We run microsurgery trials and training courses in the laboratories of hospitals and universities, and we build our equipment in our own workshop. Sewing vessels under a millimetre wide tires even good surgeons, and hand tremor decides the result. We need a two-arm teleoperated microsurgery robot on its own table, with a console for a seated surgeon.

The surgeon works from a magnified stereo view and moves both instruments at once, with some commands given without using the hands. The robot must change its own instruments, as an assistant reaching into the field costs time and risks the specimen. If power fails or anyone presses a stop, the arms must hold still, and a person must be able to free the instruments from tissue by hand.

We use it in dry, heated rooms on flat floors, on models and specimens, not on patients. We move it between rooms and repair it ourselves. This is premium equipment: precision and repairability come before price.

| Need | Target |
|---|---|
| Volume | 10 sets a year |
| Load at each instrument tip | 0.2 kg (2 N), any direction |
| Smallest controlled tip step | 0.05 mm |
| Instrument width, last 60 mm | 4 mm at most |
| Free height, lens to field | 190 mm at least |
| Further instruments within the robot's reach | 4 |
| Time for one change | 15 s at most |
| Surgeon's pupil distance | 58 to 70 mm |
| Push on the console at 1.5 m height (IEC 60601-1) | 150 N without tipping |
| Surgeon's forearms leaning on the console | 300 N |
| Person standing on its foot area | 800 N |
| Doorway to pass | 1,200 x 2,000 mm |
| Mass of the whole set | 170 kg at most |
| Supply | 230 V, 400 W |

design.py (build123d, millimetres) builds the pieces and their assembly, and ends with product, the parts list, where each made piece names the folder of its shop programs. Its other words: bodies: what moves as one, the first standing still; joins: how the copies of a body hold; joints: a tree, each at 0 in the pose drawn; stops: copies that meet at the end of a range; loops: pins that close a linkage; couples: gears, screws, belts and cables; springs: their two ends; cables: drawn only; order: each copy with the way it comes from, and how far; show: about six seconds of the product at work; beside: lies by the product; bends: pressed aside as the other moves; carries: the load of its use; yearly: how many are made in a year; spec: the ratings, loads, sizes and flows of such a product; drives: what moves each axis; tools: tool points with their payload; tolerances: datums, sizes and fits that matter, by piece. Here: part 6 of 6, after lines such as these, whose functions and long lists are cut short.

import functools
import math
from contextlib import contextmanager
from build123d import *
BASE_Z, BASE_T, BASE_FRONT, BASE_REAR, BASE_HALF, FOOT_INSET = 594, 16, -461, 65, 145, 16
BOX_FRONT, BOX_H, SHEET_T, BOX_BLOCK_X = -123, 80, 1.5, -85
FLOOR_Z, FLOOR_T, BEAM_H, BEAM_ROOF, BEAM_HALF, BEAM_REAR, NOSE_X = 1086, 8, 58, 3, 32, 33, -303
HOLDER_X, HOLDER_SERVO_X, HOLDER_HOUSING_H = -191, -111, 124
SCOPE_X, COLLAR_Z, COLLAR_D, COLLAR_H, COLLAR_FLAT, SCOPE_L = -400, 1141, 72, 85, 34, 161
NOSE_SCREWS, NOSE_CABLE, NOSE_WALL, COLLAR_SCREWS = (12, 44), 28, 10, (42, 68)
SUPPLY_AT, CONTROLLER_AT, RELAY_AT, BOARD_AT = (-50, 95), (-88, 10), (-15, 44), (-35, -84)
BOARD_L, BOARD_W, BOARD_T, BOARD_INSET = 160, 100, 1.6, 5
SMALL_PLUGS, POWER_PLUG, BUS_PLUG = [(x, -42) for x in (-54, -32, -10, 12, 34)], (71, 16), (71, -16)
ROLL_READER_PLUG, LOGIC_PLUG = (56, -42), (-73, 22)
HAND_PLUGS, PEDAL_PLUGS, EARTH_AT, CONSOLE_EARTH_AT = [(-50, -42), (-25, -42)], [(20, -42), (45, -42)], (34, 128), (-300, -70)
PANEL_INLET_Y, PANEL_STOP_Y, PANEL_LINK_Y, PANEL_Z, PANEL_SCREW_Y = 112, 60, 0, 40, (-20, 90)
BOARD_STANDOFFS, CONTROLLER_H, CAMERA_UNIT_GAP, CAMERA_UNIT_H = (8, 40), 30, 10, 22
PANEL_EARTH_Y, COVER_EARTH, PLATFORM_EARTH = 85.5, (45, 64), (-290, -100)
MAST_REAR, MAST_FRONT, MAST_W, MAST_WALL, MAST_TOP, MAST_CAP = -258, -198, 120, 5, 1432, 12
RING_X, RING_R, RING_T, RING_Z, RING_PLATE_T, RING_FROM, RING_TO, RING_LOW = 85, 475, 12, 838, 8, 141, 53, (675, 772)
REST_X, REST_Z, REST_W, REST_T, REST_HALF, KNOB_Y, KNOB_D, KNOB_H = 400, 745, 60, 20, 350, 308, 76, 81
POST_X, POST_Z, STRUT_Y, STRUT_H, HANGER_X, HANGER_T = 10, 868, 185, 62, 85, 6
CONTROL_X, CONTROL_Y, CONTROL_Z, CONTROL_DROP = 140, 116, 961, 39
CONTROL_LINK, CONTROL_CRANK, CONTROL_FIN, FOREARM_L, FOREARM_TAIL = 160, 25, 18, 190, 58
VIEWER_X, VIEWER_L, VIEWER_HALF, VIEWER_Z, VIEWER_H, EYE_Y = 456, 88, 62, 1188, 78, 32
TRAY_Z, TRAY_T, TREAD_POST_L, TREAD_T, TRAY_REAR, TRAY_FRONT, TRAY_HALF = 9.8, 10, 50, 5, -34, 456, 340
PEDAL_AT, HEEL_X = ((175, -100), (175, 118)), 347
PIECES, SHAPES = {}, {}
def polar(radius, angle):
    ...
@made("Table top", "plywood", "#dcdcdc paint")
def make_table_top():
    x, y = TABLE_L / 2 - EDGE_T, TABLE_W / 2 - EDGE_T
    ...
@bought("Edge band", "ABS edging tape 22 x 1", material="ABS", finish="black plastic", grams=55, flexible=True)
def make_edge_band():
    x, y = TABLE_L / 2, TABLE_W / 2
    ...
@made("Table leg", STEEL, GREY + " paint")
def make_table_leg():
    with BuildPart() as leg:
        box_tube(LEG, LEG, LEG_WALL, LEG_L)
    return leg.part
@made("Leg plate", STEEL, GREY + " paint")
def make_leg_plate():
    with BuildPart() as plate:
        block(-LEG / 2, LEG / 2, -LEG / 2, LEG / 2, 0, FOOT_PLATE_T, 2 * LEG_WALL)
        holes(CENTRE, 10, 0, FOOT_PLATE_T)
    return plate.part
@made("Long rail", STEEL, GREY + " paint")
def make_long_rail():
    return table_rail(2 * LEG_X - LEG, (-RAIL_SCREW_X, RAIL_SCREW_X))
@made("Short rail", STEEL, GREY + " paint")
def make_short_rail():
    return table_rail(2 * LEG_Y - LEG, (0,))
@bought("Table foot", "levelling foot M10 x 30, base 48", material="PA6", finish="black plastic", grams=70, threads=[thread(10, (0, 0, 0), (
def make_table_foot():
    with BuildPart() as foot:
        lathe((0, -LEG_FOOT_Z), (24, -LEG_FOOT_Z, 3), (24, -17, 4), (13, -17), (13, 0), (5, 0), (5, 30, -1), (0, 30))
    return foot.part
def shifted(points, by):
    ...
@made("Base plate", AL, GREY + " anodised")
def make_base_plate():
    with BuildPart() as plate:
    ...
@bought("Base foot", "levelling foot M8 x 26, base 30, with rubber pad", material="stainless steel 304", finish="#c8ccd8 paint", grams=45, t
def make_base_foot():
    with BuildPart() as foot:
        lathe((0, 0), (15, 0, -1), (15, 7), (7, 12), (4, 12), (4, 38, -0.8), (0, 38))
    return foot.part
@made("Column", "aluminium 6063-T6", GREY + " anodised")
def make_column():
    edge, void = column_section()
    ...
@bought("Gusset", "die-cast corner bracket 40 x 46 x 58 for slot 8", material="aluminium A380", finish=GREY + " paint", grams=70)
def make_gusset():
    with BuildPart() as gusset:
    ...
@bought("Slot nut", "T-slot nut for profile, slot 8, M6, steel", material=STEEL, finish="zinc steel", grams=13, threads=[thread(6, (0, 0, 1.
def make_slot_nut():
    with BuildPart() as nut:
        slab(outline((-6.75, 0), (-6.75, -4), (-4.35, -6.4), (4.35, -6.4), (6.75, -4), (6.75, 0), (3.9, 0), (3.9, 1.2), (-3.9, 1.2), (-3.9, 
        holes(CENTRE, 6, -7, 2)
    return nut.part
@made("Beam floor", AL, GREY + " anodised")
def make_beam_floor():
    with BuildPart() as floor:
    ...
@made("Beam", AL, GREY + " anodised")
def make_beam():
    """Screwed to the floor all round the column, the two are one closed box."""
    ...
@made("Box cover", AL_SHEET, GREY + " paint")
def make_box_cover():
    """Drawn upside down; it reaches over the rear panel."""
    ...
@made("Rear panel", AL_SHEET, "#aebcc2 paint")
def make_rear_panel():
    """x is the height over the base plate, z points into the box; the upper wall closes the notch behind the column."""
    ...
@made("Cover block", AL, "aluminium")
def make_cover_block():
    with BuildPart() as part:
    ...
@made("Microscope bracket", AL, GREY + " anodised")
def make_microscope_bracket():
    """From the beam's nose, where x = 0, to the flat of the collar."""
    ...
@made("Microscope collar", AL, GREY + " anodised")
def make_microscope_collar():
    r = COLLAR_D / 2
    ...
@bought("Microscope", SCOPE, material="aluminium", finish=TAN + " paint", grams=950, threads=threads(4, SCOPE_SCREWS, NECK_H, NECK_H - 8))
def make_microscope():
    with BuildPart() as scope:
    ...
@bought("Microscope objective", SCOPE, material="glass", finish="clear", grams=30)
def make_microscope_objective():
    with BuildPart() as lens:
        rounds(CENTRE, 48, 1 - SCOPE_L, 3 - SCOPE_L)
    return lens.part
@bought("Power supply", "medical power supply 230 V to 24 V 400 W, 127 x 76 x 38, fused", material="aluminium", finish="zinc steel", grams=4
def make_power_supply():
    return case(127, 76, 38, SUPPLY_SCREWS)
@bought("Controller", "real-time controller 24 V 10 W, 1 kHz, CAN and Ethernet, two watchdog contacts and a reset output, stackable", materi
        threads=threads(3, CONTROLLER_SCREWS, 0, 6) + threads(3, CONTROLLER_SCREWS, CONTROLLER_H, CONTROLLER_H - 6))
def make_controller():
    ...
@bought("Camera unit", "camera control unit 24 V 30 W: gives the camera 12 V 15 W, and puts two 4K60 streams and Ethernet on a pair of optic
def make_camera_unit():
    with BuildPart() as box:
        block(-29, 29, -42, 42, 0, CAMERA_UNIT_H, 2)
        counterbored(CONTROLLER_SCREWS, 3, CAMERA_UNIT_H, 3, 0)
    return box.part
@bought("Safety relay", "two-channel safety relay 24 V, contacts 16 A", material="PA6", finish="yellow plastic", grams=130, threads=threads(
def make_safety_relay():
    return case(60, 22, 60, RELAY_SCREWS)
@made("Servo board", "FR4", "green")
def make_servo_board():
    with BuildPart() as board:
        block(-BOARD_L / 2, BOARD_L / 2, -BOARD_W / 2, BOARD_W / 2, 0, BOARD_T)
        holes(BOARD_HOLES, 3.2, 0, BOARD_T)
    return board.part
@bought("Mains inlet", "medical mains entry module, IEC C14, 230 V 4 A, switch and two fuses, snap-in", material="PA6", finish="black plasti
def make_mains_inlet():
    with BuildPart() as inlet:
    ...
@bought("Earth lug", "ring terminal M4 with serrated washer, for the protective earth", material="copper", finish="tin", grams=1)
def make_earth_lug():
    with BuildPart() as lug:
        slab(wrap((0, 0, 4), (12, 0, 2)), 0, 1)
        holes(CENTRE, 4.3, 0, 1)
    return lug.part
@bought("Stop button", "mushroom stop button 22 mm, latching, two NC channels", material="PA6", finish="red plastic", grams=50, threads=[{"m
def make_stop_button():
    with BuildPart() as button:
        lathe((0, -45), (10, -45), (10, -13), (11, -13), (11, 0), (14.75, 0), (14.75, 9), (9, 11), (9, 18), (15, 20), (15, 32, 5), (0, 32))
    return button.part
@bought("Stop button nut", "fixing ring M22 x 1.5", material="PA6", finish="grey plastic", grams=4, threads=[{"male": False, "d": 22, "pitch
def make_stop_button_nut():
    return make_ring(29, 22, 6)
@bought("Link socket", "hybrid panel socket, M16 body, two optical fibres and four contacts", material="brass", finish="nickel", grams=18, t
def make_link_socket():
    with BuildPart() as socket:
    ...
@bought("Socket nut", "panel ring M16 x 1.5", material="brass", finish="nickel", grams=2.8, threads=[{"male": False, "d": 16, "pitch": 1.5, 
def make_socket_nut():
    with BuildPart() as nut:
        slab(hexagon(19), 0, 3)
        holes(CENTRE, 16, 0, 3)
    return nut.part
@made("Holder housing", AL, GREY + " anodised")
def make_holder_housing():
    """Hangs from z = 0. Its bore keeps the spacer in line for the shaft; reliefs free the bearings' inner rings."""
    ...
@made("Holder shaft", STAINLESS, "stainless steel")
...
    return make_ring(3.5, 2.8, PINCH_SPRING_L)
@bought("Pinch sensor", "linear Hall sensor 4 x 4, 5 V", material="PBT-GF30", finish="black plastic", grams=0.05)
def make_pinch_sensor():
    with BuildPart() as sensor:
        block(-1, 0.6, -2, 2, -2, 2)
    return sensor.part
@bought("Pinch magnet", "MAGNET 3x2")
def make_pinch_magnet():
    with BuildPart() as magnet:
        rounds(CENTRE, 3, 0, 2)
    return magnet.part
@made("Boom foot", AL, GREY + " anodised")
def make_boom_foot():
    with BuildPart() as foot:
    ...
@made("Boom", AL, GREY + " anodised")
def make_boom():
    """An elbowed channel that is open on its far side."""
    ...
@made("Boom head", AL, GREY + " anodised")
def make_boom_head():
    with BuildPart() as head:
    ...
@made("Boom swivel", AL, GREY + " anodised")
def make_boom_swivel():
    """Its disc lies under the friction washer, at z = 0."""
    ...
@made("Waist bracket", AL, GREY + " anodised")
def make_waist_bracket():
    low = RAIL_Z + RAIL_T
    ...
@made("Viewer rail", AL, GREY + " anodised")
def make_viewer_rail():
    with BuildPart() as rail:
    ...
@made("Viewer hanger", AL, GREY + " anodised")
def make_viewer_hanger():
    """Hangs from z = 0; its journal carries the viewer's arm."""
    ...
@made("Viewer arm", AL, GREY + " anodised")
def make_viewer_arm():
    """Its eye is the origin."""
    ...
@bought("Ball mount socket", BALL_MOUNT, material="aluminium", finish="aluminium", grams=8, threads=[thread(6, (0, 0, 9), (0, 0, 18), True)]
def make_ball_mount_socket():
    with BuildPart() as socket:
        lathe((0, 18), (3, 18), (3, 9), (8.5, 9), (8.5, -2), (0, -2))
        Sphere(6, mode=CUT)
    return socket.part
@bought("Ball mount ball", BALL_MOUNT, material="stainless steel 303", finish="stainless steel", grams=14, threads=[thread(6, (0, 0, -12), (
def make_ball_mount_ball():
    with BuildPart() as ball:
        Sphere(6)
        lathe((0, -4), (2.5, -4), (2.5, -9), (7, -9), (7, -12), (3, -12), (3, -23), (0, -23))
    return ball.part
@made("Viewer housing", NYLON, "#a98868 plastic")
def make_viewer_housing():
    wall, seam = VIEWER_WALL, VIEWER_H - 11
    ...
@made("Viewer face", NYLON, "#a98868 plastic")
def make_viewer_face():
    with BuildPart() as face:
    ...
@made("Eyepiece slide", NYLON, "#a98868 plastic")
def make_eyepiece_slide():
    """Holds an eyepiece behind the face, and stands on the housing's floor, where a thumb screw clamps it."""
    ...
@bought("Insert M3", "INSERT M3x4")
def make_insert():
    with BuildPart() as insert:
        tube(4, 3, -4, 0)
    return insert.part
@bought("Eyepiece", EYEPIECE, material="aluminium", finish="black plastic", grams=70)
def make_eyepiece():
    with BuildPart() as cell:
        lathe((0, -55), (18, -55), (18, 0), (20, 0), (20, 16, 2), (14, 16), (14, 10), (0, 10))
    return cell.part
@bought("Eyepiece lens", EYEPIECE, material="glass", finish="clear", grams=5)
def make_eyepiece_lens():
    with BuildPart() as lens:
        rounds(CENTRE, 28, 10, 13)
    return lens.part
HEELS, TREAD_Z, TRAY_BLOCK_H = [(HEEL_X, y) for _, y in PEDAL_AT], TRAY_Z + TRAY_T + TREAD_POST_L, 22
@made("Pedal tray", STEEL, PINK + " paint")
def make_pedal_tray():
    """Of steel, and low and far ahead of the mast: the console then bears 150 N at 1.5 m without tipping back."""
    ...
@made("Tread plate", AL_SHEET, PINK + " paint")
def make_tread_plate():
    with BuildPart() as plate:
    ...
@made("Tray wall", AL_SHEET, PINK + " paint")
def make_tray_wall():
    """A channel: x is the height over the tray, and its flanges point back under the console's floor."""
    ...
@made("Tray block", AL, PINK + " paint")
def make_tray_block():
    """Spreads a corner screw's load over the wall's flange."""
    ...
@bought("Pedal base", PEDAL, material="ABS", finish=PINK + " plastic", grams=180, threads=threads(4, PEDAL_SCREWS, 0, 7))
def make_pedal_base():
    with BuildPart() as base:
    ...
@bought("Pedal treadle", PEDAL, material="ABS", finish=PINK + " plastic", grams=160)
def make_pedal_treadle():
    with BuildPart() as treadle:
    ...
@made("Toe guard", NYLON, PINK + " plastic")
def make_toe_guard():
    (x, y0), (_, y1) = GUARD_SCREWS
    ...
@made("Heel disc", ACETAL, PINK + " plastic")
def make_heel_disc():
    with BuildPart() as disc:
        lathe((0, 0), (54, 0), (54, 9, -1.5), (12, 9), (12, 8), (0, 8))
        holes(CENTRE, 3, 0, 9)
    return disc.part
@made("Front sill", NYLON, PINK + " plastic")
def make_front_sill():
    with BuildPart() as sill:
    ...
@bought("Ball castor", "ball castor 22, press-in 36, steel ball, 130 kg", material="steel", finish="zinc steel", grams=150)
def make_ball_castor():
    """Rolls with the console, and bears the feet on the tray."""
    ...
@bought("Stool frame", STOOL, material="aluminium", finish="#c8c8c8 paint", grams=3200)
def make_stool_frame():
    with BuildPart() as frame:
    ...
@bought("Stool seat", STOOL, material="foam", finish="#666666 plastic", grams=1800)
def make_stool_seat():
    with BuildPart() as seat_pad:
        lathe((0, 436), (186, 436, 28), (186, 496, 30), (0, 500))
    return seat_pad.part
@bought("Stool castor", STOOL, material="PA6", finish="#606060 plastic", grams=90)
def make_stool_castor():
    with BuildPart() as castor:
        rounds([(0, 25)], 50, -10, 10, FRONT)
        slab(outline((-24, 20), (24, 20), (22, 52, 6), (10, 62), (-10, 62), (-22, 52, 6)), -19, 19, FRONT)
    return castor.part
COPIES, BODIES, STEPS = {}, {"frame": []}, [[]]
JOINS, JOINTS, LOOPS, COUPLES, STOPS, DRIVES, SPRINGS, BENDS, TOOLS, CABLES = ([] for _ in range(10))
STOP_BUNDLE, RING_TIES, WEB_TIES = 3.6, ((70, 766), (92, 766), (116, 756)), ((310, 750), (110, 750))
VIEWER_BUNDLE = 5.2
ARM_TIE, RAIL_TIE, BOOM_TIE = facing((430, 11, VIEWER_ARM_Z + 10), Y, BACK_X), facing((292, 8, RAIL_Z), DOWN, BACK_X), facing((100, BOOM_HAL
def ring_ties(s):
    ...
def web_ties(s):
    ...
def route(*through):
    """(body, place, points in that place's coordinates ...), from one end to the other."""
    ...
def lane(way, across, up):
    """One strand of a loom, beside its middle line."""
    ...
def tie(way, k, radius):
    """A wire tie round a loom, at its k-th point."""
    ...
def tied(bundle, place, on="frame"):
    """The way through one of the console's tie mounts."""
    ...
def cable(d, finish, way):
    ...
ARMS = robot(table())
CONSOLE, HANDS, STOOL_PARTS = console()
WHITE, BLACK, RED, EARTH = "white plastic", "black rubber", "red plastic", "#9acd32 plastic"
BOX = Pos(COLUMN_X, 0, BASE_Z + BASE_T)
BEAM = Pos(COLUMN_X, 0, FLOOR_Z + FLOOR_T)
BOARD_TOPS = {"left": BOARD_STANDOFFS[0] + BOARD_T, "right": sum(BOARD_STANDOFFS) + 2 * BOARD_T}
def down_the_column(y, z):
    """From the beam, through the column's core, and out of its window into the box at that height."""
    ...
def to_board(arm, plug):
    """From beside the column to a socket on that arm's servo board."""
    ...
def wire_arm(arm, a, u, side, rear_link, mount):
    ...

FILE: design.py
def wire_robot():
    box = lambda *points: route(("frame", BOX, *points))
    lead = route(("frame", BEAM * Pos(HOLDER_SERVO_X, 0), (15.7, 6.5, -38), (24, 10, -32), (27, 11, -18), (27, 11, 0), (31, 9, 20)))
    cable(2.5, BLACK, lead + down_the_column(0, 60) + to_board("right", SMALL_PLUGS[4]))
    lead = route(("frame", BEAM, (SCOPE_X + 29.7, 0, NOSE_CABLE), (NOSE_X - 40, 0, NOSE_CABLE), (NOSE_X + 12, 0, NOSE_CABLE), (-240, 0, 30)))
    cable(3.5, BLACK, lead + down_the_column(0, 39) + box((-44, 4, 44), (-51, 7, 49), (-59, 8, 50)))
    for y, finish in ((106, "#7a4a28 plastic"), (112, "blue plastic")):
        cable(2.5, finish, box((41, y, 32), (28, y, 29), (13.5, y, 26)))
    cable(2.5, EARTH, box((41, 118, 30), (32, 118, 26), (30, 112, 14), (34, 116, 1)))
    cable(2.5, EARTH, box((34, 116, 1), (30, 119, 10), (22, 121, 15), (13.5, 121, 16)))
    cable(2.5, EARTH, box((34, 116, 1), (38, 107, 9), (49, 94, 15), (59, 87, 21), (BASE_REAR - SHEET_T - 1, PANEL_EARTH_Y, PANEL_Z - 12)))
    cable(2.5, EARTH, box((34, 116, 1), (29, 124, 14), (29, 134, 28), (38, 139, 42), (COVER_EARTH[0], BASE_HALF - SHEET_T - 1, COVER_EARTH[1] - 12)))
    for x, finish in ((-36, RED), (-30, BLACK)):
        cable(3, finish, box((x, 72, 38), (x, 71, 58), (x, 60, 72), (x, 49, 70), (x, 46, 60)))
    cable(3, BLACK, box((-75, 68, 38), (-75, 67, 46), (-75, 60, 51), (-75, 52, 51)))
    cable(3, BLACK, box((-56, 68, 38), (-55, 64, 48), (-53, 52, 47), (-50, 42, 30), (-53, 38, 21), (-59, 38, 19)))
    cable(3, "grey plastic", box((-59, 24, 20), (-52, 24, 22), (-46, 24, 35), (-52, 24, 49), (-59, 24, 51)))
    cable(3, BLACK, box((-59, 14, 10), (-51, 15, 10), (-43, 20, 10), (-39.5, 27, 10), (-39, 33, 10)))
    for y, finish in ((42, RED), (48, BLACK)):
        cable(2, finish, box((20, y + 15, PANEL_Z), (12, y + 16, 48), (8, y + 13, 64), (6, y + 4, 69), (6, y, 60)))
    cable(2, BLACK, box((55, 3, PANEL_Z), (46, 7, 42), (39, 24, 48), (29, 40, 50), (15, 44, 48)))
    cable(4, BLACK, box((55, -3, PANEL_Z), (45, -8, 44), (39, -26, 58), (24, -39, 66), (-30, -39, 72), (-62, -29, 73), (-78, -17, 71), (-82, -14, CONTROLLER_H + CAMERA_UNIT_GAP + CAMERA_UNIT_H)))
    for k, z in enumerate(BOARD_TOPS.values()):
        (px, py), (bx, by) = shifted([POWER_PLUG, BUS_PLUG], BOARD_AT)
        cable(4, BLACK, box((15, 38, 20 + 14 * k), (30, 37, 21 + 14 * k), (42, 22, 22 + 14 * k), (48, -22, z + 17), (47, -44, z + 18), (px + 4, py + 11, z + 17), (px, py + 2, z + 10), (px, py, z)))
        lx, ly = shifted([LOGIC_PLUG], BOARD_AT)[0]
        cable(2, RED, box((-100 - 4 * k, 68, 38), (-100 - 4 * k, 66, 58), (-102 - 4 * k, 50, 70), (-104 - 4 * k, -22, 70), (lx + 2, -38 - 6 * k, z + 20), (lx, ly + 6, z + 12), (lx, ly, z)) if k else
              box((-100, 68, 38), (-100, 66, 58), (-102, 50, 68), (-104, 20, 68), (-104, -16, 68), (-105, -31, 65), (-106, -37, 58), (-107, -40, 44), (lx, ly + 8, z + 16), (lx, ly, z)))
        cable(3, BLACK, box((-59, -24 + 6 * k, 18 + 6 * k), (-55, -25 + 6 * k, 20 + 7 * k), (-51, -32 + 6 * k, z + 15), (-48, -46, z + 19), (-30, -75, z + 19), (bx - 30, by + 4, z + 18), (bx - 5, by, z + 12), (bx, by, z)))

def wire_hand(hand, plug, a, side, forearm, hang, grip, sensors):
    """Its encoders hang on one serial chain."""
    yaw, shoulder, elbow, roll, pitch, pen = (f"{hand} {name}" for name in ("yaw", "shoulder", "elbow", "roll", "pitch", "pen"))
    roll_face, pen_face, pitch_face = sensors
    y, rear, encoder, end = side * CONTROL_Y, -SENSOR_L, CONTROL_Z + CONTROL_DROP + SPINDLE_TOP + AXIS_SENSOR_H, AXLE_END - 1 + AXIS_SENSOR_H
    over = route(("frame", CONSOLE, (CONTROL_X, y, encoder), (CONTROL_X, y, 1068), (CONTROL_X - 3, 0.85 * y, 1078), (CONTROL_X - 22, side * 44, 1082), (HANGER_X + 8, side * 32, 1086), (HANGER_X - 8, side * 32, 1086), (50, side * 18, 1080), (10, side * 8, 1064), (4, side * 5, 1040), (5, side * 4, 900), (-20, side * 4, 860), (-140, side * 4, 790)))
    cable(2.5, BLACK, over + down_the_mast(side * 2.5, 3) + to_input_board(plug, side))
    cable(1, BLACK, route(("frame", CONSOLE, (CONTROL_X - 4, y, encoder), (CONTROL_X - 4.5, y, 1068), (CONTROL_X - 12, y, 1076), (CONTROL_X - 21, y, 1068), (CONTROL_X - 21, y, 1054), (CONTROL_X - 21.5, y, 1004)), (yaw, a, (-17, 14, 33), (-11, 28, 22), (-4, end + 4, 6), (0, end, 0))))
    cable(1, BLACK, route((yaw, a, (3, end, 3), (5, end + 3, 8), (12, 27, 15), (15, 19, 13), (12, 15.3, 10.5), (8, 15.3, 10))))
    down = [tuple(hang * along + Vector(0, -off, 0)) for along, off in ((24, 14), (40, 13), (CONTROL_LINK - 30, 13), (CONTROL_LINK - 12, 16))]
    reach = FOREARM_L - GIMBAL_REACH + rear
    cable(1, BLACK, route((yaw, a, (8, 15.3, 11.5), (12, 15, 15), (11.5, 11, 27), (9, 0, 35), (11.5, -11, 27), (14, -14, 12), (13, -14.3, -6)), (shoulder, a, *down), (elbow, forearm, (-15 * side, 8 * side, 14), (-10 * side, 4 * side, 42), (-6.2 * side, 0, 60), (-6.2 * side, 0, 70), (-6.2 * side, 0, reach - 34), (-6.2 * side, 0, reach - 24), (-9.5 * side, 0, reach - 4), (-11.5 * side, 0, reach + 3), (-9.5 * side, 0, reach + 6.3), (-SENSOR_D / 2 * side, 0, reach + 7))))
    on_link, on_forearm = route((shoulder, a, *[tuple(hang * along + Vector(0, -8.5, 0)) for along in (40, CONTROL_LINK - 30)])), route((elbow, forearm, (-0.9 * side, 0, 65), (-0.9 * side, 0, reach - 29)))
    for way, radius in ((on_link, 5.5), (on_forearm, 6.4)):
        for k in range(2):
            cable(0.9, BLACK, tie(way, k, radius))
    cable(1, BLACK, route((elbow, roll_face, (SENSOR_D / 2, 0, -6.5), (16, 0, -8)), (roll, roll_face, (32, 0, -7), (45, 0, 3), (47, 0, 16)), (roll, pitch_face, (0, 0, rear - 6), (0, 0, rear))))
    cable(1, BLACK, route((roll, pitch_face, (-3, 0, rear), (-9, 2, rear - 3), (-6, 16, -8), (-6, 16, 8)), (pitch, pen_face, (-6, 0, rear - 6), (-1, 0, rear - 4), (0, 0, rear))))
    cable(1, BLACK, route((pitch, pen_face, (6.5, 0, -8), (12, 0, -7.5), (21, 0, -2)), (pen, grip, (23, 0, 7), (16, 0, 16), (10, 0, 22), (9.2, 0, 28.6), (6.2, 0, 31.7), (0.6, 0, PINCH_SENSOR))))


def down_the_mast(y, x):
    return route(("frame", CONSOLE, (MAST_FRONT + 20, y, RING_CABLE_Z + x), (MAST_FRONT - 6, y, RING_CABLE_Z + x), (MAST_X - x, y, 740), (MAST_X - x, y, 700), (MAST_X - x, y, 260), (MAST_X - x, y, 220), (MAST_FRONT - 6, y, 190 - x), (MAST_FRONT + 4, y, 190 - x)))


def to_input_board(plug, side):
    x, y, z = INPUT_BOARD_AT[0] + plug[0], INPUT_BOARD_AT[1] + plug[1], CONSOLE_FLOOR_TOP + 8 + BOARD_T
    return route(("frame", CONSOLE, (-182 + 2 * side, 20, 187), (-181 + 2 * side, 95, 185), (x - 4, y - 30, z + 30), (x, y - 3, z + 14), (x, y, z)))


def wire_console():
    c, floor = CONSOLE, CONSOLE_FLOOR_TOP
    fixed = lambda *points: route(("frame", c, *points))
    board = lambda plug, rise=0: (INPUT_BOARD_AT[0] + plug[0], INPUT_BOARD_AT[1] + plug[1], floor + 8 + BOARD_T + rise)
    for (hand, parts), plug in zip(HANDS.items(), HAND_PLUGS):
        wire_hand(hand, plug, **parts)
    for s in (-1, 1):
        along_the_ring = lambda angle, z: route(("frame", c * Pos(RING_X, 0), (*polar(RING_IN - 5, s * angle), z)))
        first, second, third, fourth, fifth = (tied(STOP_BUNDLE, place) for place in ring_ties(s) + web_ties(s))
        round_the_ring = along_the_ring(57, 764) + first + along_the_ring(81, 766) + second + along_the_ring(104, 762) + third + fixed((-170, s * 360, 752)) + fourth + fifth
        cable(3.5, BLACK, fixed((REST_X, s * KNOB_Y, REST_Z + REST_T + KNOB_H - 45), (REST_X, s * KNOB_Y, REST_Z + 14), (REST_X, s * KNOB_Y, REST_Z - 3), (REST_X - 16, s * 318, REST_Z - 18), (360, s * 350, 742)) + round_the_ring
              + fixed((-170, s * 30, 758)) + down_the_mast(s * 4.5, -1.5) + fixed((-180, s * 10, 187), (-165, s * 16, 180)))
    for (x, y), plug, s in zip(PEDAL_AT, PEDAL_PLUGS, (-1, 1)):
        cable(3, BLACK, fixed((x, y, TREAD_Z + TREAD_T), (x, y, TREAD_Z - 6), (x - 20, y - 4, 45), (50, -120 + 6 * s, 45), (10, -120 + 2 * s, 45), (-20, -120 + 2 * s, 46), (-48, -120 + 2 * s, 76), (-50, -120 + 2 * s, 135), (-50 + 4 * s, -105, 185), (-55 + 4 * s, -70, 200),
                              (-60 + 4 * s, 90, 200), (board(plug)[0], 165, 178), board(plug, 14), board(plug)))
    for y, finish in ((22, "#7a4a28 plastic"), (28, "blue plastic")):
        cable(2.5, finish, fixed((HUMP_REAR + 24, y, 241), (-359, y - 8, 236), (-355, y - 20, 219), (-340, y - 40, 185), (-280, y - 150, 160), (-215, y - 212, 152), (-193.5, y - 215, 150)))
    lug = shifted([polar(12, 150)], CONSOLE_EARTH_AT)[0]
    cable(2.5, EARTH, fixed((HUMP_REAR + 24, 16, 246), (-356, 12, 238), (-351, 2, 218), (-337, -35, 170), (*lug, floor + 1)))
    cable(2.5, EARTH, fixed((*lug, floor + 1), (-312, -85, 146), (-270, -160, 146), (-215, -203, 146), (-193.5, -206, 146)))
    cable(2.5, EARTH, fixed((*lug, floor + 1), (-320, -72, 150), (-322, -90, 185), (-312, -99, 208), (PLATFORM_EARTH[0] - 12, PLATFORM_EARTH[1], PLATFORM_UNDER - 1)))
    cable(4, BLACK, fixed((HUMP_REAR + 10, HUMP_LINK, 241), (-369, HUMP_LINK + 6, 239), (-361, -11, 222), (-345, -17, 198), (-270, -72, 190), (-200, -72, 178), (-165, -70, 172)))
    for x, finish in ((FAN_AT[0] - 1, RED), (FAN_AT[0] + 1, BLACK)):
        cable(1.2, finish, fixed((x, FAN_AT[1] + 30, floor + 2), (x, -280, floor + 5), (x, -250, floor + 18), (x, -228, floor + 20)))
    cable(4, BLACK, fixed((-110, -152, 155), (-110, -120, 158), (-110, -85, 160)))
    for plug, x in ((POWER_PLUG, -53), (BUS_PLUG, -61)):
        cable(3, BLACK, fixed((x, 85, 178), (x, 130, 180), (board(plug)[0] - 4, board(plug)[1] - 24, 172), board(plug, 14), board(plug)))
    shell = c * Pos(VIEWER_X, 0, VIEWER_Z)
    for eyepiece, s in (("left eyepiece", -1), ("right eyepiece", 1)):  # a loop at the tilt and at each swivel
        lead = route((eyepiece, shell, (VIEWER_L - 55, s * EYE_Y, VIEWER_H / 2)), ("viewer tilt", shell, (22, s * 26, 42), (13, s * 7, 48), (3, s * 1.3, 50), (-9, s * 1.3, 50)))
        way = (route(("viewer tilt", shell, (-34, 2, 52), (-48, 7, 74)), ("viewer swivel", c, (425, 14, 1300), (454, 19, 1345), (455, 18, 1378))) + tied(VIEWER_BUNDLE, ARM_TIE, "viewer swivel")
               + route(("viewer swivel", c, (404, 34, 1390), (390, 72, 1394)), ("boom swivel", c, (356, 86, 1404), (328, 64, 1418), (316, 24, 1428))) + tied(VIEWER_BUNDLE, RAIL_TIE, "boom swivel")
               + route(("boom swivel", c, (264, 26, 1429), (238, 80, 1440)), ("frame", c, (185, 108, 1478), (142, 86, 1526), (126, 42, 1554))) + tied(VIEWER_BUNDLE, BOOM_TIE))
        inside = fixed((50, 25, 1558), (10, 10, 1558), (-40, 4, 1556), (-190, 2, 1503), (-214, 0, 1493), (MAST_X + 7, 0, 1478), (MAST_X + 7, 0, 1430), (MAST_X - 12, 0, 1300), (MAST_X - 12, 0, 250), (MAST_X - 6, 0, 205), (MAST_FRONT - 6, 0, 194), (MAST_FRONT + 6, 0, 194))
        cable(2.5, "grey plastic", lead + lane(way, 1.3 * s, 0) + lane(inside, 1.3 * s, 0) + fixed((-178, s * 3, 190), (-165, s * 5, 184)))


for name, parts in ARMS.items():
    wire_arm(name, **parts)
wire_robot()
wire_console()


def both(**moves):
    """The same move of both arms and of the hands that guide them; one value each, right then left, where a pair is given."""
    return {f"{arm} {name.replace('_', ' ')}": value[k] if isinstance(value, tuple) else value for name, value in moves.items() for k, arm in enumerate(("right", "left"))}


def docking(yaw, roll, holder_turn):
    """The right drive unit stands plumb, with its instrument's neck level with the holder's plates."""
    return {"right shoulder": 78.2, "right elbow": -16.2, "right yaw": yaw, "right roll": roll, "holder": holder_turn}


SHOW = [
    {"move": both(shoulder=9, elbow=-3, yaw=(-5, 5), grip=0, wrist=-30, hand_shoulder=10, hand_elbow=-6, hand_yaw=(6, -6)), "seconds": 0.7},
    {"move": both(shoulder=3, elbow=1, yaw=(-2, 2), grip=-30, wrist=35, jaw=(40, -10), hand_shoulder=-6, hand_elbow=4, hand_pinch=6), "seconds": 0.7},
    {"move": both(shoulder=(7, 4), elbow=(-3, 0), roll=(180, -60), jaw=(-25, 30), hand_shoulder=6, hand_elbow=-3, hand_pen=(90, -30)), "seconds": 0.9},
    {"move": both(shoulder=(35, 12), elbow=(0, -8), yaw=(-8, 10), roll=(90, 0), wrist=0, jaw=0, grip=0, hand_shoulder=0, hand_elbow=0, hand_yaw=0, hand_pen=0, hand_pinch=0) | {"right pedal": 4}, "seconds": 0.7},
    {"move": docking(17.2, 67.5, -44.3), "seconds": 0.9},
    {"move": docking(25.4, 72.4, -41), "seconds": 0.3},
    {"move": docking(32.37, 76.8, -38.46), "seconds": 0.5},
    {"move": {"right pedal": 0}, "seconds": 0.3},
    {"move": docking(25.4, 72.4, -41), "seconds": 0.3},
    {"move": docking(17.2, 67.5, -44.3), "seconds": 0.2},
    {"move": both(shoulder=(35, 8), elbow=(0, -4), yaw=(-8, 6)) | {"holder": 0}, "seconds": 0.7},
    {"move": both(shoulder=0, elbow=0, yaw=0, roll=0), "seconds": 0.7},
]

def copies(piece):
    return [SHAPES[piece]().moved(place) for place in COPIES[piece]]


if __name__ == "__main__":
    assembly = Compound(children=[
        *copies("Table leg"),  # Table leg
        *copies("Short rail"),  # Short rail
        *copies("Long rail"),  # Long rail
        *copies("Leg plate"),  # Leg plate
        *copies("Table foot"),  # Table foot
        *copies("Table top"),  # Table top
        *copies("Edge band"),  # Edge band
        *copies("Tapping screw 4.2x16"),  # Tapping screw 4.2x16
        *copies("Base plate"),  # Base plate
        *copies("Base foot"),  # Base foot
        *copies("Thin nut M8"),  # Thin nut M8
        *copies("Column"),  # Column
        *copies("Cap screw M8x25"),  # Cap screw M8x25
        *copies("Slot nut"),  # Slot nut
        *copies("Beam floor"),  # Beam floor
        *copies("Cable bush 18x8"),  # Cable bush 18x8
        *copies("Cable bush 7x8"),  # Cable bush 7x8
        *copies("Pin 3x12"),  # Pin 3x12
        *copies("Gusset"),  # Gusset
        *copies("Cap screw M6x12"),  # Cap screw M6x12
        *copies("Yaw cartridge"),  # Yaw cartridge
        *copies("Bearing 6804 inner ring"),  # Bearing 6804 inner ring
        *copies("Bearing 6804 outer ring"),  # Bearing 6804 outer ring
        *copies("Yaw spacer"),  # Yaw spacer
        *copies("Cap screw M4x12"),  # Cap screw M4x12
        *copies("Deck"),  # Deck
        *copies("Cable bush 8x5"),  # Cable bush 8x5
        *copies("Motor block"),  # Motor block
        *copies("Pin 3x10"),  # Pin 3x10
        *copies("Cap screw M3x10"),  # Cap screw M3x10
        *copies("Shoulder shaft"),  # Shoulder shaft
        *copies("Cheek"),  # Cheek
        *copies("Bearing 688 inner ring"),  # Bearing 688 inner ring
        *copies("Bearing 688 outer ring"),  # Bearing 688 outer ring
        *copies("Stop pin 3x10"),  # Stop pin 3x10
        *copies("Encoder reader"),  # Encoder reader
        *copies("Cap screw M2x6"),  # Cap screw M2x6
        *copies("Shoulder wheel"),  # Shoulder wheel
        *copies("Encoder ring"),  # Encoder ring
        *copies("Tension peg"),  # Tension peg
        *copies("Button screw M2.5x6, thread lock"),  # Button screw M2.5x6, thread lock
        *copies("Rear link"),  # Rear link
        *copies("Bearing F684 inner ring"),  # Bearing F684 inner ring
        *copies("Bearing F684 outer ring"),  # Bearing F684 outer ring
        *copies("Pin 3x16"),  # Pin 3x16
        *copies("Set screw M3x4, thread lock"),  # Set screw M3x4, thread lock
        *copies("Bearing spacer"),  # Bearing spacer
        *copies("Elbow wheel"),  # Elbow wheel
        *copies("Crank pin"),  # Crank pin
        *copies("Button screw M5x8, thread lock"),  # Button screw M5x8, thread lock
        *copies("Countersunk screw M3x10"),  # Countersunk screw M3x10
        *copies("Front link"),  # Front link
        *copies("Bearing 684 inner ring"),  # Bearing 684 inner ring
        *copies("Bearing 684 outer ring"),  # Bearing 684 outer ring
        *copies("Shim 4x5.5"),  # Shim 4x5.5
        *copies("Button screw M2.5x5, thread lock"),  # Button screw M2.5x5, thread lock
        *copies("Arm motor stator"),  # Arm motor stator
        *copies("Arm motor rotor"),  # Arm motor rotor
        *copies("Arm motor brake"),  # Arm motor brake
        *copies("Arm motor encoder"),  # Arm motor encoder
        *copies("Capstan"),  # Capstan
        *copies("Set screw M2x3, thread lock"),  # Set screw M2x3, thread lock
        *copies("Cap screw M3x8, thread lock"),  # Cap screw M3x8, thread lock
        *copies("Shoulder cable"),  # Shoulder cable
        *copies("Capstan bridge"),  # Capstan bridge
        *copies("Cap screw M3x25, thread lock"),  # Cap screw M3x25, thread lock
        *copies("Roll barrel"),  # Roll barrel
        *copies("Wrist motor case"),  # Wrist motor case
        *copies("Wrist motor screw"),  # Wrist motor screw
        *copies("Cap screw M1.6x5, thread lock"),  # Cap screw M1.6x5, thread lock
        *copies("Rod sensor"),  # Rod sensor
        *copies("Rod carrier"),  # Rod carrier
        *copies("Rod magnet"),  # Rod magnet
        *copies("Wrist motor nut"),  # Wrist motor nut
        *copies("Push rod"),  # Push rod
        *copies("Roll spindle"),  # Roll spindle
        *copies("Roll wheel"),  # Roll wheel
        *copies("Roll encoder ring"),  # Roll encoder ring
        *copies("Cable bush 8x9"),  # Cable bush 8x9
        *copies("Cap screw M2x5, thread lock"),  # Cap screw M2x5, thread lock
        *copies("Bearing 6706 inner ring"),  # Bearing 6706 inner ring
        *copies("Bearing 6706 outer ring"),  # Bearing 6706 outer ring
        *copies("Socket"),  # Socket
        *copies("Latch plunger"),  # Latch plunger
        *copies("Roll motor mount"),  # Roll motor mount
        *copies("Roll motor stator"),  # Roll motor stator
        *copies("Roll motor rotor"),  # Roll motor rotor
        *copies("Roll pinion"),  # Roll pinion
        *copies("Bearing 6801 inner ring"),  # Bearing 6801 inner ring
        *copies("Bearing 6801 outer ring"),  # Bearing 6801 outer ring
        *copies("Rear plate"),  # Rear plate
        *copies("Wave washer"),  # Wave washer
        *copies("Cable bush 4.5x6"),  # Cable bush 4.5x6
        *copies("Cable bush 3.5x4"),  # Cable bush 3.5x4
        *copies("Countersunk screw M2x6"),  # Countersunk screw M2x6
        *copies("Countersunk screw M2x12"),  # Countersunk screw M2x12
        *copies("Side bar"),  # Side bar
        *copies("Countersunk screw M2x10"),  # Countersunk screw M2x10
        *copies("Front plate"),  # Front plate
        *copies("Cap screw M1.6x8"),  # Cap screw M1.6x8
        *copies("Upper unit cover"),  # Upper unit cover
        *copies("Countersunk screw M2x5"),  # Countersunk screw M2x5
        *copies("Lobed unit cover"),  # Lobed unit cover
        *copies("Pivot screw"),  # Pivot screw
        *copies("Loom coupling"),  # Loom coupling
        *copies("Wire tie"),  # Wire tie
        *copies("Left drum cover"),  # Left drum cover
        *copies("Right drum cover"),  # Right drum cover
        *copies("Tapping screw 2.2x9.5"),  # Tapping screw 2.2x9.5
        *copies("Yaw shaft"),  # Yaw shaft
        *copies("Cap screw M3x6, thread lock"),  # Cap screw M3x6, thread lock
        *copies("Yaw cover"),  # Yaw cover
        *copies("Button screw M2.5x6"),  # Button screw M2.5x6
        *copies("Yaw wheel"),  # Yaw wheel
        *copies("Cable bush 11x4"),  # Cable bush 11x4
        *copies("Cap screw M2.5x10, thread lock"),  # Cap screw M2.5x10, thread lock
        *copies("Yaw motor mount"),  # Yaw motor mount
        *copies("Button screw M3x6, thread lock"),  # Button screw M3x6, thread lock
        *copies("Cap screw M2x5"),  # Cap screw M2x5
        *copies("Cap screw M3x25"),  # Cap screw M3x25
        *copies("Yaw cable"),  # Yaw cable
        *copies("Weight lever"),  # Weight lever
        *copies("Counterweight"),  # Counterweight
        *copies("Cap screw M3x10, thread lock"),  # Cap screw M3x10, thread lock
        *copies("Cap screw M2x8, thread lock"),  # Cap screw M2x8, thread lock
        *copies("Instrument head"),  # Instrument head
        *copies("Bayonet pin"),  # Bayonet pin
        *copies("Key pin"),  # Key pin
        *copies("Slider"),  # Slider
        *copies("Slider spring"),  # Slider spring
        *copies("Slider collar"),  # Slider collar
        *copies("Inner frame"),  # Inner frame
        *copies("Tendon pulley"),  # Tendon pulley
        *copies("Pin 1.5x14"),  # Pin 1.5x14
        *copies("Tendon sleeve"),  # Tendon sleeve
        *copies("Instrument sleeve"),  # Instrument sleeve
        *copies("Instrument shaft"),  # Instrument shaft
        *copies("Clevis"),  # Clevis
        *copies("Pin 0.8x3.6"),  # Pin 0.8x3.6
        *copies("Wrist idler"),  # Wrist idler
        *copies("Idler spacer"),  # Idler spacer
        *copies("Wrist pin"),  # Wrist pin
        *copies("Wrist link"),  # Wrist link
        *copies("Tendon ball"),  # Tendon ball
        *copies("Jaw"),  # Jaw
        *copies("Pin 0.8x3"),  # Pin 0.8x3
        *copies("Nose cap"),  # Nose cap
        *copies("Cap screw M1.6x4"),  # Cap screw M1.6x4
        *copies("Holder housing"),  # Holder housing
        *copies("Holder spacer"),  # Holder spacer
        *copies("Holder shaft"),  # Holder shaft
        *copies("Holder pulley"),  # Holder pulley
        *copies("Holder servo case"),  # Holder servo case
        *copies("Holder servo output"),  # Holder servo output
        *copies("Holder belt"),  # Holder belt
        *copies("Shaft collar"),  # Shaft collar
        *copies("Holder hub"),  # Holder hub
        *copies("Clip comb"),  # Clip comb
        *copies("Holder plate"),  # Holder plate
        *copies("Cap screw M3x16"),  # Cap screw M3x16
        *copies("Button screw M3x10"),  # Button screw M3x10
        *copies("Beam"),  # Beam
        *copies("Cable bush 7x10"),  # Cable bush 7x10
        *copies("Cap screw M4x16"),  # Cap screw M4x16
        *copies("Cap screw M3x12"),  # Cap screw M3x12
        *copies("Microscope bracket"),  # Microscope bracket
        *copies("Cap screw M5x30"),  # Cap screw M5x30
        *copies("Microscope collar"),  # Microscope collar
        *copies("Microscope"),  # Microscope
        *copies("Microscope objective"),  # Microscope objective
        *copies("Button screw M4x10"),  # Button screw M4x10
        *copies("Cap screw M4x20"),  # Cap screw M4x20
        *copies("Power supply"),  # Power supply
        *copies("Controller"),  # Controller
        *copies("Safety relay"),  # Safety relay
        *copies("Standoff M3x10"),  # Standoff M3x10
        *copies("Camera unit"),  # Camera unit
        *copies("Cap screw M3x8"),  # Cap screw M3x8
        *copies("Earth lug"),  # Earth lug
        *copies("Cap screw M4x8"),  # Cap screw M4x8
        *copies("Standoff M3x8"),  # Standoff M3x8
        *copies("Servo board"),  # Servo board
        *copies("Standoff M3x40"),  # Standoff M3x40
        *copies("Button screw M3x6"),  # Button screw M3x6
        *copies("Cover block"),  # Cover block
        *copies("Rear panel"),  # Rear panel
        *copies("Button screw M4x8"),  # Button screw M4x8
        *copies("Nut M4"),  # Nut M4
        *copies("Mains inlet"),  # Mains inlet
        *copies("Stop button"),  # Stop button
        *copies("Stop button nut"),  # Stop button nut
        *copies("Link socket"),  # Link socket
        *copies("Socket nut"),  # Socket nut
        *copies("Box cover"),  # Box cover
        *copies("Large washer M6"),  # Large washer M6
        *copies("Cap screw M6x55"),  # Cap screw M6x55
        *copies("Base hoop"),  # Base hoop
        *copies("Console floor"),  # Console floor
        *copies("Hoop tip"),  # Hoop tip
        *copies("Mast"),  # Mast
        *copies("Mast cap"),  # Mast cap
        *copies("Cable bush 18x5"),  # Cable bush 18x5
        *copies("Cable bush 16x12"),  # Cable bush 16x12
        *copies("Castor fork"),  # Castor fork
        *copies("Castor wheel"),  # Castor wheel
        *copies("Computer"),  # Computer
        *copies("Fan"),  # Fan
        *copies("Tapping screw 5.5x19"),  # Tapping screw 5.5x19
        *copies("Input board"),  # Input board
        *copies("Standoff M4x86"),  # Standoff M4x86
        *copies("Standoff M4x50"),  # Standoff M4x50
        *copies("Platform"),  # Platform
        *copies("Platform skirt"),  # Platform skirt
        *copies("Grommet 40"),  # Grommet 40
        *copies("Socket hump"),  # Socket hump
        *copies("Tapping screw 4.2x13"),  # Tapping screw 4.2x13
        *copies("Standoff M4x110"),  # Standoff M4x110
        *copies("Plinth"),  # Plinth
        *copies("Rear plinth"),  # Rear plinth
        *copies("Ring web"),  # Ring web
        *copies("Ring plate"),  # Ring plate
        *copies("Post"),  # Post
        *copies("Ring bulkhead"),  # Ring bulkhead
        *copies("Ring box"),  # Ring box
        *copies("Right side arm"),  # Right side arm
        *copies("Right rest bracket"),  # Right rest bracket
        *copies("Strut"),  # Strut
        *copies("Left side arm"),  # Left side arm
        *copies("Left rest bracket"),  # Left rest bracket
        *copies("Cap screw M5x14, thread lock"),  # Cap screw M5x14, thread lock
        *copies("Cable bush 18x13"),  # Cable bush 18x13
        *copies("Arm pad"),  # Arm pad
        *copies("Side pod"),  # Side pod
        *copies("Tie mount 3.6"),  # Tie mount 3.6
        *copies("Tapping screw 4.2x19"),  # Tapping screw 4.2x19
        *copies("Front cowl"),  # Front cowl
        *copies("Standoff M4x20"),  # Standoff M4x20
        *copies("Front box"),  # Front box
        *copies("Standoff M4x60"),  # Standoff M4x60
        *copies("Rear cowl"),  # Rear cowl
        *copies("Standoff M4x75"),  # Standoff M4x75
        *copies("Spine cover"),  # Spine cover
        *copies("Standoff M4x40"),  # Standoff M4x40
        *copies("Step cover"),  # Step cover
        *copies("Side strip"),  # Side strip
        *copies("Standoff M4x16.5"),  # Standoff M4x16.5
        *copies("Mast hood"),  # Mast hood
        *copies("Scroll cover"),  # Scroll cover
        *copies("Cap screw M4x10"),  # Cap screw M4x10
        *copies("Hanger plate"),  # Hanger plate
        *copies("Cable bush 12x6"),  # Cable bush 12x6
        *copies("Countersunk screw M5x16"),  # Countersunk screw M5x16
        *copies("Control housing"),  # Control housing
        *copies("Cap screw M5x16"),  # Cap screw M5x16
        *copies("Spacer 10x35"),  # Spacer 10x35
        *copies("Elbow block"),  # Elbow block
        *copies("Forearm tube"),  # Forearm tube
        *copies("Tail weight"),  # Tail weight
        *copies("Link tube"),  # Link tube
        *copies("Link hub"),  # Link hub
        *copies("Link eye"),  # Link eye
        *copies("Elbow eye"),  # Elbow eye
        *copies("Elbow shim"),  # Elbow shim
        *copies("Elbow screw"),  # Elbow screw
        *copies("Stop pin 3x12"),  # Stop pin 3x12
        *copies("Control crank"),  # Control crank
        *copies("Bearing 686 inner ring"),  # Bearing 686 inner ring
        *copies("Bearing 686 outer ring"),  # Bearing 686 outer ring
        *copies("Spacer 8x5.5"),  # Spacer 8x5.5
        *copies("Crank encoder ring"),  # Crank encoder ring
        *copies("Rod tube"),  # Rod tube
        *copies("Spacer 8x3"),  # Spacer 8x3
        *copies("Control fork"),  # Control fork
        *copies("Control spindle"),  # Control spindle
        *copies("Pin 2x14"),  # Pin 2x14
        *copies("Bearing F686 inner ring"),  # Bearing F686 inner ring
        *copies("Bearing F686 outer ring"),  # Bearing F686 outer ring
        *copies("Countersunk screw M2x8"),  # Countersunk screw M2x8
        *copies("Spring post"),  # Spring post
        *copies("Control axle"),  # Control axle
        *copies("Pin 2x12"),  # Pin 2x12
        *copies("Magnet screw"),  # Magnet screw
        *copies("Axis encoder"),  # Axis encoder
        *copies("Balance spring"),  # Balance spring
        *copies("Control weight"),  # Control weight
        *copies("Set screw M4x16, thread lock"),  # Set screw M4x16, thread lock
        *copies("Gimbal cup"),  # Gimbal cup
        *copies("Joint encoder body"),  # Joint encoder body
        *copies("Joint encoder shaft"),  # Joint encoder shaft
        *copies("Outer gimbal"),  # Outer gimbal
        *copies("Stop pin 2x10"),  # Stop pin 2x10
        *copies("Stop pin 2x8"),  # Stop pin 2x8
        *copies("Inner gimbal"),  # Inner gimbal
        *copies("Pen grip"),  # Pen grip
        *copies("Pinch sensor"),  # Pinch sensor
        *copies("Pinch spring"),  # Pinch spring
        *copies("Pinch lever"),  # Pinch lever
        *copies("Pinch magnet"),  # Pinch magnet
        *copies("Spacer 10x1"),  # Spacer 10x1
        *copies("Rest bar"),  # Rest bar
        *copies("Wrist pad"),  # Wrist pad
        *copies("Cable bush 8x20"),  # Cable bush 8x20
        *copies("End knob"),  # End knob
        *copies("Console stop button"),  # Console stop button
        *copies("Cap screw M4x30"),  # Cap screw M4x30
        *copies("Cap screw M6x20"),  # Cap screw M6x20
        *copies("Boom foot"),  # Boom foot
        *copies("Boom"),  # Boom
        *copies("Tie mount 5.2"),  # Tie mount 5.2
        *copies("Button screw M3x5"),  # Button screw M3x5
        *copies("Boom head"),  # Boom head
        *copies("Cap screw M6x30"),  # Cap screw M6x30
        *copies("Cap screw M8x20"),  # Cap screw M8x20
        *copies("Boom swivel"),  # Boom swivel
        *copies("Stop pin 5x16"),  # Stop pin 5x16
        *copies("Friction washer 16.2x60"),  # Friction washer 16.2x60
        *copies("Waist bracket"),  # Waist bracket
        *copies("Viewer rail"),  # Viewer rail
        *copies("Cap screw M5x90"),  # Cap screw M5x90
        *copies("Viewer hanger"),  # Viewer hanger
        *copies("Pin 3x60"),  # Pin 3x60
        *copies("Friction washer 16.2x28"),  # Friction washer 16.2x28
        *copies("Thrust washer 16.2x28"),  # Thrust washer 16.2x28
        *copies("Disc spring 25"),  # Disc spring 25
        *copies("Large washer M8"),  # Large washer M8
        *copies("Button screw M8x16, thread lock"),  # Button screw M8x16, thread lock
        *copies("Friction washer 10.2x20"),  # Friction washer 10.2x20
        *copies("Viewer arm"),  # Viewer arm
        *copies("Stop pin 5x20"),  # Stop pin 5x20
        *copies("Ball mount socket"),  # Ball mount socket
        *copies("Ball mount ball"),  # Ball mount ball
        *copies("Viewer housing"),  # Viewer housing
        *copies("Nut M6"),  # Nut M6
        *copies("Viewer face"),  # Viewer face
        *copies("Eyepiece"),  # Eyepiece
        *copies("Eyepiece lens"),  # Eyepiece lens
        *copies("Eyepiece slide"),  # Eyepiece slide
        *copies("Insert M3"),  # Insert M3
        *copies("Tapping screw 2.9x9.5"),  # Tapping screw 2.9x9.5
        *copies("Thumb screw M3x10"),  # Thumb screw M3x10
        *copies("Thrust washer 10.2x20"),  # Thrust washer 10.2x20
        *copies("Disc spring 20"),  # Disc spring 20
        *copies("Large washer M5"),  # Large washer M5
        *copies("Button screw M5x12, thread lock"),  # Button screw M5x12, thread lock
        *copies("Pedal tray"),  # Pedal tray
        *copies("Ball castor"),  # Ball castor
        *copies("Tray wall"),  # Tray wall
        *copies("Grommet 12"),  # Grommet 12
        *copies("Button screw M5x8"),  # Button screw M5x8
        *copies("Tray block"),  # Tray block
        *copies("Cap screw M5x25"),  # Cap screw M5x25
        *copies("Tread plate"),  # Tread plate
        *copies("Pedal base"),  # Pedal base
        *copies("Pedal treadle"),  # Pedal treadle
        *copies("Heel disc"),  # Heel disc
        *copies("Button screw M3x12"),  # Button screw M3x12
        *copies("Toe guard"),  # Toe guard
        *copies("Front sill"),  # Front sill
        *copies("Countersunk screw M4x12"),  # Countersunk screw M4x12
        *copies("Button screw M5x12"),  # Button screw M5x12
        *copies("Apron"),  # Apron
        *copies("Apron band"),  # Apron band
        *copies("Thumb screw M4x12"),  # Thumb screw M4x12
        *copies("Stool frame"),  # Stool frame
        *copies("Stool seat"),  # Stool seat
        *copies("Stool castor"),  # Stool castor
    ])

product = {
    "name": "Two-arm microsurgery robot with console",
    "yearly": 10,
    "pieces": {name: PIECES[name] for name in COPIES},
    "bodies": BODIES,
    "joins": JOINS,
    "joints": JOINTS,
    "loops": LOOPS,
    "couples": COUPLES,
    "stops": STOPS,
    "springs": SPRINGS,
    "bends": BENDS,
    "drives": DRIVES,
    "tools": TOOLS,
    # Rails of the robot: 230 V 2 A from the fused inlet to the supply, with base plate, rear panel and cover each earthed
    # on a stud; 24 V 16 A from the supply to the controller and the camera unit, and through the safety relay to each servo
    # board (4 mm lead, 8 A fuse). Each board also has 24 V past the relay (2 mm lead, 1 A fuse), from which it makes 5 V 1 A
    # and 3.3 V 0.5 A: encoders and logic stay alive through a stop. The stop button (a 2 mm pair for each channel), and the
    # console's two through the link socket, open the relay: the drives lose their supply and the brakes close. So do the
    # controller's two watchdog contacts, one in series with each channel, and its output resets the relay (3 mm lead, six cores).
    # Each arm has one servo board, on the controller's CAN bus (3 mm lead):
    #   yaw, shoulder and elbow motor, 2 A peak: a three-phase bridge each, a fused switch for its brake and a buffered counter
    #     for its encoder, by a 2.8 mm lead each with 0.25 mm2 for the phases; those of shoulder and elbow pass the hollow yaw shaft
    #   yaw, shoulder, elbow and roll read head: a BiSS-C input over RS-422 each, by a 1 mm lead
    #   roll motor, limited to 1 A, and three wrist motors, limited to 0.1 A: an H-bridge with a shunt and a counter each, a fused switch for the roll's brake, and
    #     an analogue input for each rod's Hall sensor, by 1.5 mm leads. With the roll's read head they form the loom that loops
    #     behind the drive unit, parts at the coupling on its side bar, and runs up the rear link. 5 V and its return are common
    #     at the coupling, so that the brake's two wires take the last of its 28 ways
    #   holder servo: the fifth H-bridge of the right arm's board, and an input for its absolute encoder, by a 2.5 mm lead
    # The microscope has 12 V from the camera unit and sends its video there, by a 3.5 mm lead. All go down the column's core
    # and out of its window; the leads are threaded by their crimped contacts, and the sockets' shells go on in the box.
    # A bought hybrid cable of 5 m joins the two link sockets: two fibres for video and commands, and four wires for the two
    # stop channels. It lies on the floor and isn't drawn
    # Rails of the console: 230 V 1 A from its inlet to its supply, with floor plate and platform each earthed on a stud; 24 V
    # 5 A to the computer, and from there to the input board; 24 V 0.1 A to the fan (two 1.2 mm wires); 5 V for the encoders and the
    # eyepieces. The six encoders of each hand hang on one BiSS-C chain over RS-422, which the pinch sensor's line joins (1 mm
    # leads, 2.5 mm from the housing on), to the input board, which also reads the pedals (3 mm). The stop buttons (a sheathed
    # 3.5 mm lead of four cores each, a pair for each channel) and the eyepieces (2.5 mm) go to the computer, and that to the link socket.
    "cables": CABLES,
    "order": STEPS[0],
    "show": SHOW,
    "carries": [{"on": ["Wrist pad-1"], "newtons": 300}, {"on": ["Tread plate-1"], "newtons": 800}],
    "beside": STOOL_PARTS,
    "tolerances": {"together": [["Beam", "Beam floor"]]},  # the two dowel holes are reamed through both pieces
    "spec": {"grams": 142000, "volts": 230, "watts": 400},
}
